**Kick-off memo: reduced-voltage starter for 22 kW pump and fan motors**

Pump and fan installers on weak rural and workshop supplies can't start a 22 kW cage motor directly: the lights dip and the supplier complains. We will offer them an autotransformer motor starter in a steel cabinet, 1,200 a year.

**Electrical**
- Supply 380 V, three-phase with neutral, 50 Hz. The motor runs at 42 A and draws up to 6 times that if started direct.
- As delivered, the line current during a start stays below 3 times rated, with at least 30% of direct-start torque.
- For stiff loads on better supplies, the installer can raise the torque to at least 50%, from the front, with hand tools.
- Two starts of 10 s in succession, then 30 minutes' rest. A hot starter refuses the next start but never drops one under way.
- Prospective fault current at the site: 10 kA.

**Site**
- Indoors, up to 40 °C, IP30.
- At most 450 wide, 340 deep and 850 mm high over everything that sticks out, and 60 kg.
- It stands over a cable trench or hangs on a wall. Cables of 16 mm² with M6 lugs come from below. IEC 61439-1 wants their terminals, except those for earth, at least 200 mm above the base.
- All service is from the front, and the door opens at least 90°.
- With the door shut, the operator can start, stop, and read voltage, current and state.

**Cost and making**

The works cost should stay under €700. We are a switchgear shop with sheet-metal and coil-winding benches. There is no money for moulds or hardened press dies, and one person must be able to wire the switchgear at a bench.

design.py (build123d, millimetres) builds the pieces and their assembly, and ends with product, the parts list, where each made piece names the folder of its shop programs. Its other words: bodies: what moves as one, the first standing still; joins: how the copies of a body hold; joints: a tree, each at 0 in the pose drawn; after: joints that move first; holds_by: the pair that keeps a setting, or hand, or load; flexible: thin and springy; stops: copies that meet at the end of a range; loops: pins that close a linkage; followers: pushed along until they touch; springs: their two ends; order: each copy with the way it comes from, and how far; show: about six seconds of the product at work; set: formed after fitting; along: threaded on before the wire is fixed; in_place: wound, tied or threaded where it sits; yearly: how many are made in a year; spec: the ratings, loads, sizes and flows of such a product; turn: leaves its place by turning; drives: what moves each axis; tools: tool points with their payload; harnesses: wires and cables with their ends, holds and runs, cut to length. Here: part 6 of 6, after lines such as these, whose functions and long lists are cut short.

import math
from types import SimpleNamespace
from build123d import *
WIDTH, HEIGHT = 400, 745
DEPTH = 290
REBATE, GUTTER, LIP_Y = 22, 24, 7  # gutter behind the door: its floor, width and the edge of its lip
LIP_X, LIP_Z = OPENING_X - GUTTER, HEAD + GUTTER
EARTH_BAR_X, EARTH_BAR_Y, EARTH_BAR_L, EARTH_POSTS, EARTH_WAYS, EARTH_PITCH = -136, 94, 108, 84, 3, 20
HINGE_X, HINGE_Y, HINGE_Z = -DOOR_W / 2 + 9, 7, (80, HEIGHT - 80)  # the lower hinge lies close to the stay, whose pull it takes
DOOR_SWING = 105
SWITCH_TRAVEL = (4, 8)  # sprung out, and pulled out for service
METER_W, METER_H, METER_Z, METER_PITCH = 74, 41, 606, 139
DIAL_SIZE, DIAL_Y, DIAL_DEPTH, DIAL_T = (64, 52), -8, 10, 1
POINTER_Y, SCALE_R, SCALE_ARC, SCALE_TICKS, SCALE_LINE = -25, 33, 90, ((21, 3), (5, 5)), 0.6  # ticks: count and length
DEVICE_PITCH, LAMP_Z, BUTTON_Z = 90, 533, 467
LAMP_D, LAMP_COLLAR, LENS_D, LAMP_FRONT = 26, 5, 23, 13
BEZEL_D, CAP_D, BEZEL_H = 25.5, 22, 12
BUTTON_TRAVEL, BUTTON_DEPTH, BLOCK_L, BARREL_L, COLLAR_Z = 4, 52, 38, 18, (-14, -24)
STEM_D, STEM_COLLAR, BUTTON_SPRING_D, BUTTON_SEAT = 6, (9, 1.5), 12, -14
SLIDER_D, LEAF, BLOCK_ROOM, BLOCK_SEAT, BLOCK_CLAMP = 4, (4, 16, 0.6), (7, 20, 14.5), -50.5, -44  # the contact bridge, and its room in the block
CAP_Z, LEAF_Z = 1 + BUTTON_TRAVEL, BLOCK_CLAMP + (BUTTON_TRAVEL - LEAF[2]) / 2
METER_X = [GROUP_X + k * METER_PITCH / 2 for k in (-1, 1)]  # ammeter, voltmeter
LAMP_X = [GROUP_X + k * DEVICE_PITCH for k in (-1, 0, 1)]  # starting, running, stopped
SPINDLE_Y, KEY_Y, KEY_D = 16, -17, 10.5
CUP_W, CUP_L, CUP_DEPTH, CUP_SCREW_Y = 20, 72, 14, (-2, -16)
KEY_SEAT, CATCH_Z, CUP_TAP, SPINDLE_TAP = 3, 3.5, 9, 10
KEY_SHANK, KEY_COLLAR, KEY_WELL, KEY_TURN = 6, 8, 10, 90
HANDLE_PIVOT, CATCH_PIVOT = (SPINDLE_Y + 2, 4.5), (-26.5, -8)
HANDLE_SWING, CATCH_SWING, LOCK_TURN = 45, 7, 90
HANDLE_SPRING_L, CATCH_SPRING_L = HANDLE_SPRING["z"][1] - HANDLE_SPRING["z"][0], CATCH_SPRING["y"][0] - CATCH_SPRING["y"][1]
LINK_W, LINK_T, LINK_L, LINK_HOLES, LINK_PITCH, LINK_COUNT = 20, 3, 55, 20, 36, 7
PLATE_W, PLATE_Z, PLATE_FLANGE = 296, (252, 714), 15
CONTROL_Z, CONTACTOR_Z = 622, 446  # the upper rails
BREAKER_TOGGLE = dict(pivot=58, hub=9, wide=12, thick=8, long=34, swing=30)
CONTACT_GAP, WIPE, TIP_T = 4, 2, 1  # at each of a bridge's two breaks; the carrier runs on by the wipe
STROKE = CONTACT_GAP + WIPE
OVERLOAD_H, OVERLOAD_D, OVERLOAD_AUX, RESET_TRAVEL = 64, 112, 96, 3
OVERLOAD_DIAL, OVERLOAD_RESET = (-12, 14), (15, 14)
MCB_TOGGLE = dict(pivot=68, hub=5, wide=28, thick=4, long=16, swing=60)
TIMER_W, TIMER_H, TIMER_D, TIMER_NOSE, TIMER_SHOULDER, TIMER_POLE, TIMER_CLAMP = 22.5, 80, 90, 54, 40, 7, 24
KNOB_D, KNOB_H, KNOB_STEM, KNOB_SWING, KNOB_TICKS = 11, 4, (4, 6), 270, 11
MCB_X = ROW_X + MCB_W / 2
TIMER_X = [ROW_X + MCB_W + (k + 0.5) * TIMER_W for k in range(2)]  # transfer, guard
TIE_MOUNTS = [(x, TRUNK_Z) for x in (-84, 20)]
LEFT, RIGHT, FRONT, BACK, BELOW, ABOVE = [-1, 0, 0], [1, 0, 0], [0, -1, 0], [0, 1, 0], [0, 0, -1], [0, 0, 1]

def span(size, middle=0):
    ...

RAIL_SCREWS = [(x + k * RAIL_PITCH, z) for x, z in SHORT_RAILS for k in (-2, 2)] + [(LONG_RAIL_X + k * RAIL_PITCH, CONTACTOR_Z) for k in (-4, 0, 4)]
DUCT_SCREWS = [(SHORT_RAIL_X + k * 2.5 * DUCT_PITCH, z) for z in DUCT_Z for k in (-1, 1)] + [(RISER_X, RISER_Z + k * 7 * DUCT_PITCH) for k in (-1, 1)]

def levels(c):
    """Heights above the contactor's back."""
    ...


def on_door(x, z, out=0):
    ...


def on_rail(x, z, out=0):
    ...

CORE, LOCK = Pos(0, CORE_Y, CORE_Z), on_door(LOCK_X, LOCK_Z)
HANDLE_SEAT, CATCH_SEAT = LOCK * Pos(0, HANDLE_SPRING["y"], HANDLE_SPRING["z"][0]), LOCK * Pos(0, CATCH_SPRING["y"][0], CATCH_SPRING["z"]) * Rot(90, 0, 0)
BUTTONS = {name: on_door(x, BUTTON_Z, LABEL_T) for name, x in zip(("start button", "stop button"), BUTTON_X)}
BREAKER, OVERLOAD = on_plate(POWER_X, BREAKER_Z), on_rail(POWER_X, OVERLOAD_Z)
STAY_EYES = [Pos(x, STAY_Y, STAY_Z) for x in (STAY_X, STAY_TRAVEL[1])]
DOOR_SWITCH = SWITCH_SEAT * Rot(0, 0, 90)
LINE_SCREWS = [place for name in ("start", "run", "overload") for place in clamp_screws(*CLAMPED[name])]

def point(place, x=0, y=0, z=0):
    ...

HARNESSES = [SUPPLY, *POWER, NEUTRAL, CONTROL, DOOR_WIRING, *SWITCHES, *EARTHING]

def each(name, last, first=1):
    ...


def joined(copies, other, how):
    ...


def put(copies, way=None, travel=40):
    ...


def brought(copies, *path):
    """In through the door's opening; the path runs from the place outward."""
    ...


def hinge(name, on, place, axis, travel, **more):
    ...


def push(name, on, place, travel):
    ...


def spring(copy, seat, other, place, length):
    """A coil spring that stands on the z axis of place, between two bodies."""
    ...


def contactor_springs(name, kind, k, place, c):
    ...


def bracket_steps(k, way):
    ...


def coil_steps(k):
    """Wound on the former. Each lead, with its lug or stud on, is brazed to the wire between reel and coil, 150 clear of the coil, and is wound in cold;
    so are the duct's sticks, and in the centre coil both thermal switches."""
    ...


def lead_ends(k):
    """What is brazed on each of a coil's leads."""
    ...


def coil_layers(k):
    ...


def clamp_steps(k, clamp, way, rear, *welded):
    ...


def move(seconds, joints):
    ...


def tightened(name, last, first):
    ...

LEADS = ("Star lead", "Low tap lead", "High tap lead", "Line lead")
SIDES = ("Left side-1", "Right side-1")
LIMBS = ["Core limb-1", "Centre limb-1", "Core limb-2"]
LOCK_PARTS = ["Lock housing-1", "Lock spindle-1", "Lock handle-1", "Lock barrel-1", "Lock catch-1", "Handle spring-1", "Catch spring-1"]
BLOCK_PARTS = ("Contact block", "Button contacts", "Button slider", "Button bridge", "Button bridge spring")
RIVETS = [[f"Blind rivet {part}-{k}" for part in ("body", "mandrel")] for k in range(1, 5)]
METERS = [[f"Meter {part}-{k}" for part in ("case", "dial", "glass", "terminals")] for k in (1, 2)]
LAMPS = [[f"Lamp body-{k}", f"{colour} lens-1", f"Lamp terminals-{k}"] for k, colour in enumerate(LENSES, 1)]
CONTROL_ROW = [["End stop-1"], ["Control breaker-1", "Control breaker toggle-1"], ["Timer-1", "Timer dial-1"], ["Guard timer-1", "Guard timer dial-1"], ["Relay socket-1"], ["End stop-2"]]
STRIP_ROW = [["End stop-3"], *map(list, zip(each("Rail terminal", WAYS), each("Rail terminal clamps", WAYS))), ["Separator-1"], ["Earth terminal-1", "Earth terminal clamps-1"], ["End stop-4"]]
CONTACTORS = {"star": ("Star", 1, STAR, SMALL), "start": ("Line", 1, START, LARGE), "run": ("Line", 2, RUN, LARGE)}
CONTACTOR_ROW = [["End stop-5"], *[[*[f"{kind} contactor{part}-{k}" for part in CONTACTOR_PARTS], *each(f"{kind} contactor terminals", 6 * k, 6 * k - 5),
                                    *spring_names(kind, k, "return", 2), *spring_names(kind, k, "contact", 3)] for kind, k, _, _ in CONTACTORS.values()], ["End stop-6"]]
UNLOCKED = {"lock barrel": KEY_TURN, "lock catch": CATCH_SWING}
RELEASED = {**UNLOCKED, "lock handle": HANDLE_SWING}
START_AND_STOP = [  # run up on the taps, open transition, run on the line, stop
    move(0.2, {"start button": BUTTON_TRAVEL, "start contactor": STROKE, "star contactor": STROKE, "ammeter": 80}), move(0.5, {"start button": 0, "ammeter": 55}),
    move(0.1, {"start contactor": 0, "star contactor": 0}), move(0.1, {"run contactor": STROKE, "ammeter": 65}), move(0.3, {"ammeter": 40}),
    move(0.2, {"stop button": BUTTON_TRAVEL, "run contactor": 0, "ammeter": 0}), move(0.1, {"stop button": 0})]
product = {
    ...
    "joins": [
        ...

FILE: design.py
        *joined(each("Foot stud", 2), "Bearer-1", "weld"), *joined(each("Foot stud", 4, 3), "Bearer-2", "weld"),
        # Nuts and studs are self-clinching: the sheet flows into their undercut
        *[[f"Bracket nut-{k}", f"Wall bracket-{k}", "press"] for k in (1, 2)],
        *joined(each("Insulator stud", 2), "Lower clamp-1", "press"), *joined(each("Insulator stud", 4, 3), "Upper clamp-1", "press"),
        *[[f"Link stud-{k + row}", f"Terminal link-{k}", "press"] for k in range(1, LINK_COUNT + 1) for row in (0, LINK_COUNT)],
        *joined(each("Earth bar stud", EARTH_WAYS), "Earth bar-1", "press"),
        *joined(["Door gasket-1", *each("Tie mount", len(TIE_MOUNTS))], "Door-1", "glue"),  # self-adhesive
        ["Tie mount-3", "Stay rail-1", "glue"], ["Tie mount-4", "Floor-1", "glue"], *joined(each("Tie mount", 6, 5), SIDES[0], "glue"),
        *joined(["Long terminal cover-1", "Short terminal cover-1"], "Main breaker-1", "snap"), *[[f"Meter cover-{k}", f"Meter case-{k}", "snap"] for k in (1, 2)],
        # What bonds coils and core is the varnish that the transformer is dipped in
        *[[a, b, "glue"] for k in (1, 2, 3) for a, b in zip([f"Coil former-{k}", *coil_layers(k)], coil_layers(k))],
        *[[cheek, f"Coil former-{k}", "glue"] for k in (1, 2, 3) for cheek in each("Coil cheek", 2 * k, 2 * k - 1)],
        *[[packer, cheek, "glue"] for packer, cheek in zip(each("Coil packer", 6), each("Coil cheek", 6))],
        *[[f"{lead} tape-{k}", f"{lead}-{k}", "glue"] for k in (1, 2, 3) for lead in LEADS],
        *[[f"{end} joint tape-{k}", f"{end} lug-{k}", "glue"] for k in (1, 2, 3) for end in ("Star", "Line")],
        *[[copy, yoke, "glue"] for yoke in each("Core yoke", 2) for copy in LIMBS],
        *[[stick, f"Inner winding-{k}", "glue"] for k in (1, 2, 3) for stick in each("Duct stick", 2 * k, 2 * k - 1)],
        ["Thermal switch-1", "Outer winding-2", "glue"], ["Thermal switch-2", "Inner winding-2", "glue"],  # heat-conducting silicone
        *[[f"Bridge bar L{k}-1", "Bridge brace-1", "glue"] for k in (1, 2, 3)],  # epoxy
        *joined(each("Hole plug", 4), "Back-1", "snap"),
        *[[f"{lead} lead-{k}", f"{layer} winding-{k}", "solder"] for k in (1, 2, 3) for lead, layer in  # the wire's ends are brazed to the leads by torch
          (("Star", "Inner"), ("Low tap", "Inner"), ("Low tap", "Middle"), ("High tap", "Middle"), ("High tap", "Outer"), ("Line", "Outer"))],
        *[[end, f"{lead}-{k}", "solder"] for k in (1, 2, 3) for lead, end in zip(LEADS, lead_ends(k))],  # brazed by torch
        *[[stop, rail, "clamp"] for k, rail in enumerate(("Short rail-1", "Short rail-2", "Long rail-1"), 1) for stop in each("End stop", 2 * k, 2 * k - 1)],
        *[[f"Meter {part}-{k}", f"Meter case-{k}", "glue"] for k in (1, 2) for part in ("dial", "glass")],
        *[[mandrel, body, "press"] for body, mandrel in RIVETS],  # the set rivet traps its broken mandrel
    ],
    "joints": [
        hinge("door", "cabinet", Pos(HINGE_X, HINGE_Y, HINGE_Z[0]), BELOW, [0, DOOR_SWING], after={**RELEASED, "lock cam": LOCK_TURN}, holds_by=["Lock cam-1", SIDES[1]]),
        {"name": "door stay", "type": "hinge", "on": "door", "moves": "door stay", "at": point(STAY_EYES[0]), "axis": ABOVE, "holds_by": ["Stay washer-2", "Stay rail-1"]},
        # A spring inside the switch drives its plunger out, and a detent holds it pulled out for service
        {**push("door switch", "cabinet", DOOR_SWITCH, SWITCH_TRAVEL[1]), "axis": FRONT, "after": {**RELEASED, "lock cam": LOCK_TURN, "door": 30}},
        hinge("lock catch", "door", LOCK * Pos(0, *CATCH_PIVOT), RIGHT, [0, CATCH_SWING]),
        hinge("lock cam", "door", LOCK * Pos(0, SPINDLE_Y, -CUP_DEPTH), BACK, [0, LOCK_TURN], after=RELEASED),
        hinge("lock handle", "lock cam", LOCK * Pos(0, *HANDLE_PIVOT), LEFT, [0, HANDLE_SWING], after=UNLOCKED, holds_by=["Lock catch-1", "Lock handle-1"]),
        hinge("lock barrel", "lock handle", LOCK * Pos(0, KEY_Y, KEY_SEAT), FRONT, [0, KEY_TURN]),
        *[push(name, "door", place * Pos(0, 0, BEZEL_H), BUTTON_TRAVEL) for name, place in BUTTONS.items()],
        # The current turns each pointer against a hairspring; toggles, dials and reset are held or sprung inside their units
        *[hinge(name, "door", on_door(x, METER_Z + POINTER_Y, -DIAL_DEPTH), BACK, [0, SCALE_ARC], holds_by="load") for name, x in zip(("ammeter", "voltmeter"), METER_X)],
        hinge("main breaker", "cabinet", BREAKER * Pos(0, 0, BREAKER_TOGGLE["pivot"]), LEFT, [0, BREAKER_TOGGLE["swing"]]),
        hinge("control breaker", "cabinet", on_rail(MCB_X, CONTROL_Z, MCB_TOGGLE["pivot"]), LEFT, [0, MCB_TOGGLE["swing"]]),
        *[push(f"{name} contactor", "cabinet", place * Pos(0, 0, c.shoulder), STROKE) for name, (_, _, place, c) in CONTACTORS.items()],
        *[{**push(f"{name} bridges", f"{name} contactor", place * Pos(0, 0, levels(c).bridge), WIPE), "axis": FRONT} for name, (_, _, place, c) in CONTACTORS.items()],
        *[hinge(name, "cabinet", on_rail(x, CONTROL_Z, TIMER_D), BACK, list(span(KNOB_SWING))) for name, x in zip(("transfer time", "guard time"), TIMER_X)],
        hinge("overload setting", "cabinet", OVERLOAD * Pos(*OVERLOAD_DIAL, OVERLOAD_D), BACK, list(span(KNOB_SWING))),
        push("overload reset", "cabinet", OVERLOAD * Pos(*OVERLOAD_RESET, OVERLOAD_D), RESET_TRAVEL),
    ],
    "loops": [{"between": ["cabinet", "door stay"], "type": "slot", "at": point(STAY_EYES[1]), "axis": ABOVE, "along": RIGHT}],
    "stops": [
        {"joint": "door", "at": DOOR_SWING, "between": ["Sliding pin-1", "Stay rail-1"]},
        {"joint": "lock barrel", "at": KEY_TURN, "between": ["Lock barrel-1", "Lock housing-1"]},
        {"joint": "lock cam", "at": LOCK_TURN, "between": ["Lock spindle-1", "Lock housing-1"]},
    ],
    "followers": [{"joint": f"{name} bridges", "between": [f"{kind} contactor bridges-{k}", f"{kind} contactor contacts-{k}"], "toward": -1} for name, (kind, k, _, _) in CONTACTORS.items()],
    "springs": [
        *[entry for name, sizes in CONTACTORS.items() for entry in contactor_springs(name, *sizes)],
        *[spring(f"{copy}-{k}", "door", name, place * Pos(0, 0, seat), end - seat) for k, (name, place) in enumerate(BUTTONS.items(), 1)
          for copy, seat, end in (("Button spring", BUTTON_SEAT, CAP_Z), ("Button bridge spring", BLOCK_SEAT, LEAF_Z))],
        spring("Handle spring-1", "lock cam", "lock handle", HANDLE_SEAT, HANDLE_SPRING_L), spring("Catch spring-1", "lock catch", "door", CATCH_SEAT, CATCH_SPRING_L),
    ],
    "drives": [  # each magnet pulls its carrier directly, harder as the gap closes; rated is its estimated pull where the contacts touch
        {"joint": f"{name} contactor", "by": [f"{kind} contactor core-{k}", f"{kind} contactor armature-{k}"], "rated": c.pull, "peak": 2 * c.pull, "speed": 240, "brake": False}
        for name, (kind, k, _, c) in CONTACTORS.items()],
    "harnesses": HARNESSES,
    "order": [
        # Terminal screws, and the nuts of meter terminals and earth studs, are tightened only when their wires are in
        # The body is welded, and is coated once the roof is on
        put("Floor-1"), put(each("Bearer", 2), ABOVE, 60), put([*each("Foot stud", 4), *each("Gland stud", 6), *each("Main earth stud", 2)], ABOVE, 60),
        {"group": "stay rail", "steps": [put("Stay rail-1"), put("Switch plate-1", BACK)]}, put("@stay rail", ABOVE, 60),
        {"group": "back", "steps": [put("Back-1"), put(each("Plate stud", 4), FRONT)]}, put("@back", BACK, 60),
        {"group": "left side", "steps": [
            put(SIDES[0]), put([*each("Earth stud", 2), "Clip stud-1"], RIGHT), put(each("Hinge lug", 4), FRONT), *bracket_steps(1, RIGHT)]}, put("@left side", LEFT, 120),
        {"group": "right side", "steps": [put(SIDES[1]), *bracket_steps(2, LEFT)]}, put("@right side", RIGHT, 120),
        {"group": "roof", "steps": [put("Roof-1"), put(each("Lifting nut", 2), BELOW)]}, put("@roof", ABOVE, 60), put(each("Blanking screw", 2), ABOVE), put(each("Hole plug", 4), BACK),
        put(["Gland gasket-1", *each("Gland washer", 6)], ABOVE, 60),
        {"group": "gland plate", "steps": [put("Gland plate-1"), put(each("Grommet", 2), ABOVE)]}, put("@gland plate", ABOVE, 60),
        {"group": "cable bracket", "steps": [
            put("Cable bracket-1"), *[put(each(name, 2), FRONT) for name in ("Entry clip", "Entry clip washer", "Entry clip screw")], put(each("Entry clip nut", 2), BACK)]},
        brought(["@cable bracket"], [0, 0, 130]), put(each("Gland plate nut", 6), ABOVE, 60),
        put([*each("Earth washer", 2), "Loop clip-1"], RIGHT, 100), put([*each("Earth nut", 2), "Clip nut-1"], RIGHT, 100),
        {"group": "earth bar", "steps": [put("Earth bar-1"), *[put(each(f"Earth bar {part}", EARTH_WAYS), way) for part, way in (("stud", BELOW), ("washer", ABOVE), ("nut", ABOVE))]]},
        put(each("Plate spacer", 6, 5), ABOVE, 90), put("@earth bar", ABOVE, 60), put(each("Main earth nut", 2), ABOVE, 60),
        brought(each("Tie mount", 4, 3), [0, 20, 0], [0, 0, 100]), brought(each("Tie mount", 6, 5), [80, 0, 0], [0, 0, 60]),
        put("Stay washer-2", ABOVE), put("Stay arm-1", ABOVE), put("Stay spring-1", ABOVE), put("Stay washer-3", FRONT), put("Sliding pin-1", ABOVE), put("Stay clip-2", FRONT),
        {"group": "door switch", "steps": [put(["Door switch-1", "Door switch plunger-1"]), put("Door switch nut-2", FRONT)]},
        brought(["@door switch"], [0, 40, 0], [0, 0, 80]), put("Door switch nut-1", FRONT),
        # The transformer; limbs and yokes are laid up together, packet by packet
        {"group": "transformer", "steps": [
            put("Core yoke-1"), put(LIMBS, ABOVE, 60), *clamp_steps(1, "Lower clamp", FRONT, "Lower clamp-2"),
            *[step for k in (1, 2, 3) for step in ({"group": f"coil {k}", "steps": coil_steps(k)}, put(f"@coil {k}", ABOVE, 190))],
            put("Core yoke-2", ABOVE, 60), {"group": "earthed clamp", "steps": [put("Upper clamp-2"), put("Earth stud-3", ABOVE)]},
            *clamp_steps(2, "Upper clamp", ABOVE, "@earthed clamp", put("Earth stud-5", ABOVE)),
            put(["Earth washer-3", "Earth washer-5"], ABOVE), put("Core strip-1", ABOVE), put(["Earth nut-3", "Earth nut-5"], ABOVE),
            put(["Tie rod nut-9", "Tie rod nut-11"], FRONT), put(["Tie rod nut-10", "Tie rod nut-12"], BACK),
            put(each("Tie rod", 4), ABOVE, 220), put(each("Tie rod nut", 4), ABOVE), put(each("Tie rod nut", 8, 5), BELOW),
            {"put": each("Star joint tape", 3) + each("Line joint tape", 3), "in_place": "wound"},
            put("Lead cleat-1", ABOVE, 60), put(each("Lead cleat spacer", 2), FRONT), put("Lead cleat-2", FRONT), put(each("Lead cleat screw", 2), FRONT),
            put("Terminal board-1", FRONT), put(each("Board screw", 2), FRONT), put(each("Coil terminal back nut", 6), FRONT), *tightened("Coil terminal", 6, 4)]},
        put(each("Damping pad", 2), ABOVE), brought(["@transformer"], [0, 0, 200]), *[brought(each(f"Foot {part}", 4), [0, 0, 196]) for part in ("washer", "nut")],
        # The plate is equipped and wired on the bench; each device snaps onto its rail from the front, and comes off alone
        {"group": "plate", "steps": [
            put("Mounting plate-1"), put([*each("Short rail", 2), "Long rail-1"], FRONT), put(each("Rail screw", len(RAIL_SCREWS)), FRONT),
            *[put(copies, RIGHT, PLATE_W) for copies in CONTROL_ROW + STRIP_ROW + CONTACTOR_ROW], put("Auxiliary relay-1", FRONT, 120),
            put(["Overload relay-1", "Overload terminals-1", *each("Overload cage", 3), "Overload dial-1", "Overload reset-1"], BELOW),
            put(["Current transformer-1", "Riser duct-1"], FRONT, 140), put(each("Duct", 3), FRONT, 140),
            *[put([f"Cable clip-{k}", f"Cable clip liner-{k}"], FRONT, 140) for k in (1, 2, 3)],
            put(each("Current transformer screw", 2) + each("Cable clip screw", 3) + each("Duct screw", len(DUCT_SCREWS)), FRONT, 140),
            put(each("Duct lid", 3), FRONT, 120), put("Riser lid-1", FRONT, 120),
            {"group": "bridge bars", "steps": [put("Bridge brace-1"), *[put(f"Bridge bar L{k}-1", BACK) for k in (1, 2, 3)]]},
            *[put(f"Feeder bar L{k}-1", ABOVE) for k in (1, 2, 3)], put("@bridge bars", ABOVE), put("Star bar-1", ABOVE),
            put(["Main breaker-1", "Main breaker pads-1", "Main breaker toggle-1"], ABOVE), put(each("Breaker screw", 4), FRONT, 120),
            put(each("Pad washer", 3), FRONT, 120), put(each("Pad screw", 3), FRONT, 120), put("Short terminal cover-1", FRONT, 80),
            put(each("Line terminal screw", len(LINE_SCREWS)) + each("Star terminal screw", 6), FRONT, 100),
            put("Bar cover-1", FRONT, 140), put(each("Bar cover washer", 2), FRONT, 140), put(each("Bar cover screw", 2), FRONT, 140)]},
        put(each("Plate spacer", 4), FRONT, DEPTH), {"put": ["@plate"], "path": [[0, -200, 0], [0, 0, -20], [0, -120, 0]]}, put(each("Plate nut", 4), FRONT, DEPTH),
        # The power terminals and their cables
        {"group": "terminals", "steps": [
            put("Terminal bearer-1"), put(each("Terminal insulator", LINK_COUNT), FRONT), put(each("Insulator screw", LINK_COUNT), BACK),
            put(each("Cleat post", 2), ABOVE), put(each("Cleat screw", 2), BELOW, 60),
            {"group": "barrier", "steps": [put("Terminal barrier-1"), put(each("Cover standoff", 2), FRONT), put(each("Cover screw", 2), BACK)]}, put("@barrier", FRONT), put("Link comb-1", FRONT),
            *[step for k in range(1, LINK_COUNT + 1) for step in (
                {"group": f"link {k}", "steps": [put(f"Terminal link-{k}"), put([f"Link stud-{k}", f"Link stud-{k + LINK_COUNT}"], BACK)]}, put(f"@link {k}", FRONT))],
            put(each("Link screw washer", LINK_COUNT), FRONT), put(each("Link screw", LINK_COUNT), FRONT)]},
        put("@terminals", FRONT, 140), put(each("Shroud pillar", 2), FRONT, 140),
        brought(["Cleat board-1"], [0, 0, 30], [-20, 0, 0]), put(each("Cleat screw", 4, 3), ABOVE),
        put(each("Tap lug", 3), FRONT), put(each("Tap lug", 6, 4), FRONT), *tightened("Coil terminal", 3, 1),
        put(each("Motor lug", 3), FRONT), put([*each("Supply lug", 6), "Neutral lug-1"], FRONT, 60), *tightened("Link", 2 * LINK_COUNT, 1),
        put(each("Pad washer", 6, 4), FRONT, 120), put(each("Pad screw", 6, 4), FRONT, 120), brought(["Long terminal cover-1"], [0, -90, 0], [0, 0, -30]),
        put("Supply cover-1", FRONT, 70), put(each("Cover screw", 4, 3), FRONT, 70),
        brought(["Terminal shroud-1"], [0, -12, 0], [0, 0, 15]), put(each("Shroud washer", 2), FRONT, 70), put(each("Shroud screw", 2), FRONT, 70),
        # The door
        {"group": "door", "steps": [
            put("Door-1"), put([*each("Hinge knuckle", 2), "Stay lug-1", "Earth stud-4", "Clip stud-2"], BACK), put(["Door gasket-1", *each("Tie mount", len(TIE_MOUNTS))], BACK),
            put(["Nameplate-1", *each("Legend plate", 2), *each("Meter bezel", 2)], FRONT), *[put(parts, FRONT) for parts in RIVETS],
            *[put([*parts, f"Meter pointer-{k}"], BACK) for k, parts in enumerate(METERS, 1)], put(each("Meter nut", 4) + each("Meter terminal nut", 4), BACK),
            *[put(parts, FRONT, 60) for parts in LAMPS], *[put([f"Button barrel-{k}", f"{name.capitalize()}-1", f"Button spring-{k}"], FRONT) for k, name in enumerate(BUTTONS, 1)],
            put(each("Lamp nut", 3) + each("Button nut", 2), BACK, 60), *[put([f"{part}-{k}" for part in BLOCK_PARTS], BACK) for k in (1, 2)],
            put(LOCK_PARTS, FRONT), put("Lock clamp-1", BACK, 60), put(each("Lock screw washer", 2), BACK, 60), put(each("Lock screw", 2), BACK, 60),
            *[put(copy, BACK, 60) for copy in ("Lock cam-1", "Cam washer-1", "Cam lock washer-1", "Cam screw-1")],
            put("Stay washer-1", BACK), put(["Earth washer-4", "Loop clip-2"], BACK, 60), put(["Earth nut-4", "Clip nut-2"], BACK, 60), put(each("Meter cover", 2), BACK)]},
        # The door is hooked in at the lock's side and swung in between the hinge lugs
        put(each("Thrust washer", 2), FRONT),
        {"put": ["@door"], "turn": {"at": [LIP_X, LIP_Y, 0], "axis": ABOVE, "angle": 8}, "path": [[-16, 0, 0], [0, -80, 0]]},
        put([*each("Hinge pin", 2), "Stay pin-1"], ABOVE, 30), put([*each("Hinge clip", 2), "Stay clip-1"], BACK, 7),  # the door is held open for these
    ],
    "show": [
        # The installer sets the relays and tries the contactors with the door open
        move(0.2, {"lock barrel": KEY_TURN}), move(0.1, {"lock catch": CATCH_SWING}), move(0.2, {"lock handle": HANDLE_SWING}), move(0.3, {"lock cam": LOCK_TURN}),
        move(0.9, {"door": DOOR_SWING, "door switch": SWITCH_TRAVEL[0]}),
        move(0.3, {"transfer time": -20, "guard time": -65, "overload setting": -30, "overload reset": RESET_TRAVEL, "door switch": SWITCH_TRAVEL[1]}),
        move(0.3, {"overload reset": 0, "main breaker": BREAKER_TOGGLE["swing"], "control breaker": MCB_TOGGLE["swing"], "voltmeter": 76}),
        *START_AND_STOP,
        # The operator starts and stops the motor with the door locked
        move(0.9, {"door": 0, "door switch": 0}), move(0.3, {"lock cam": 0}), move(0.2, {"lock handle": 0}), move(0.1, {"lock catch": 0}), move(0.2, {"lock barrel": 0}),
        *START_AND_STOP,
    ],
    "spec": {
        "size": [WIDTH, DEPTH + LAMP_FRONT, HEIGHT], "grams": 49000,
        "volts": 380, "amps": 42, "hz": 50, "ka": 10, "bil_kv": 6, "watts_lost": 45, "cooling": "AN", "ip": "IP30",  # fault level, impulse level and losses are estimates
        "mates": [["Long rail-1", "DIN rail"], ["Short rail-1", "DIN rail"], ["Line contactor-2", "DIN foot"], ["Control breaker-1", "DIN foot"],
                  ["Door-1", "22 mm hole", [LAMP_X[1], 0, LAMP_Z], FRONT], ["Lamp body-1", "22 mm device"], ["Button barrel-1", "22 mm device"],
                  ["Auxiliary relay-1", "relay 14 blade"], ["Relay socket-1", "relay socket 14"],
                  [f"Link stud-{LINK_COUNT + 1}", "stud M6"], [f"Link stud-{2 * LINK_COUNT}", "stud M6"], ["Earth bar stud-2", "stud M6"], ["Supply lug-1", "lug M6"]],
        "swap": {"pull": ABOVE, "grip": "Lifting nut-1", "release": "four floor anchors and the site's cable lugs", "live": False, "tools": True},  # by eye bolts in both nuts
    },
}
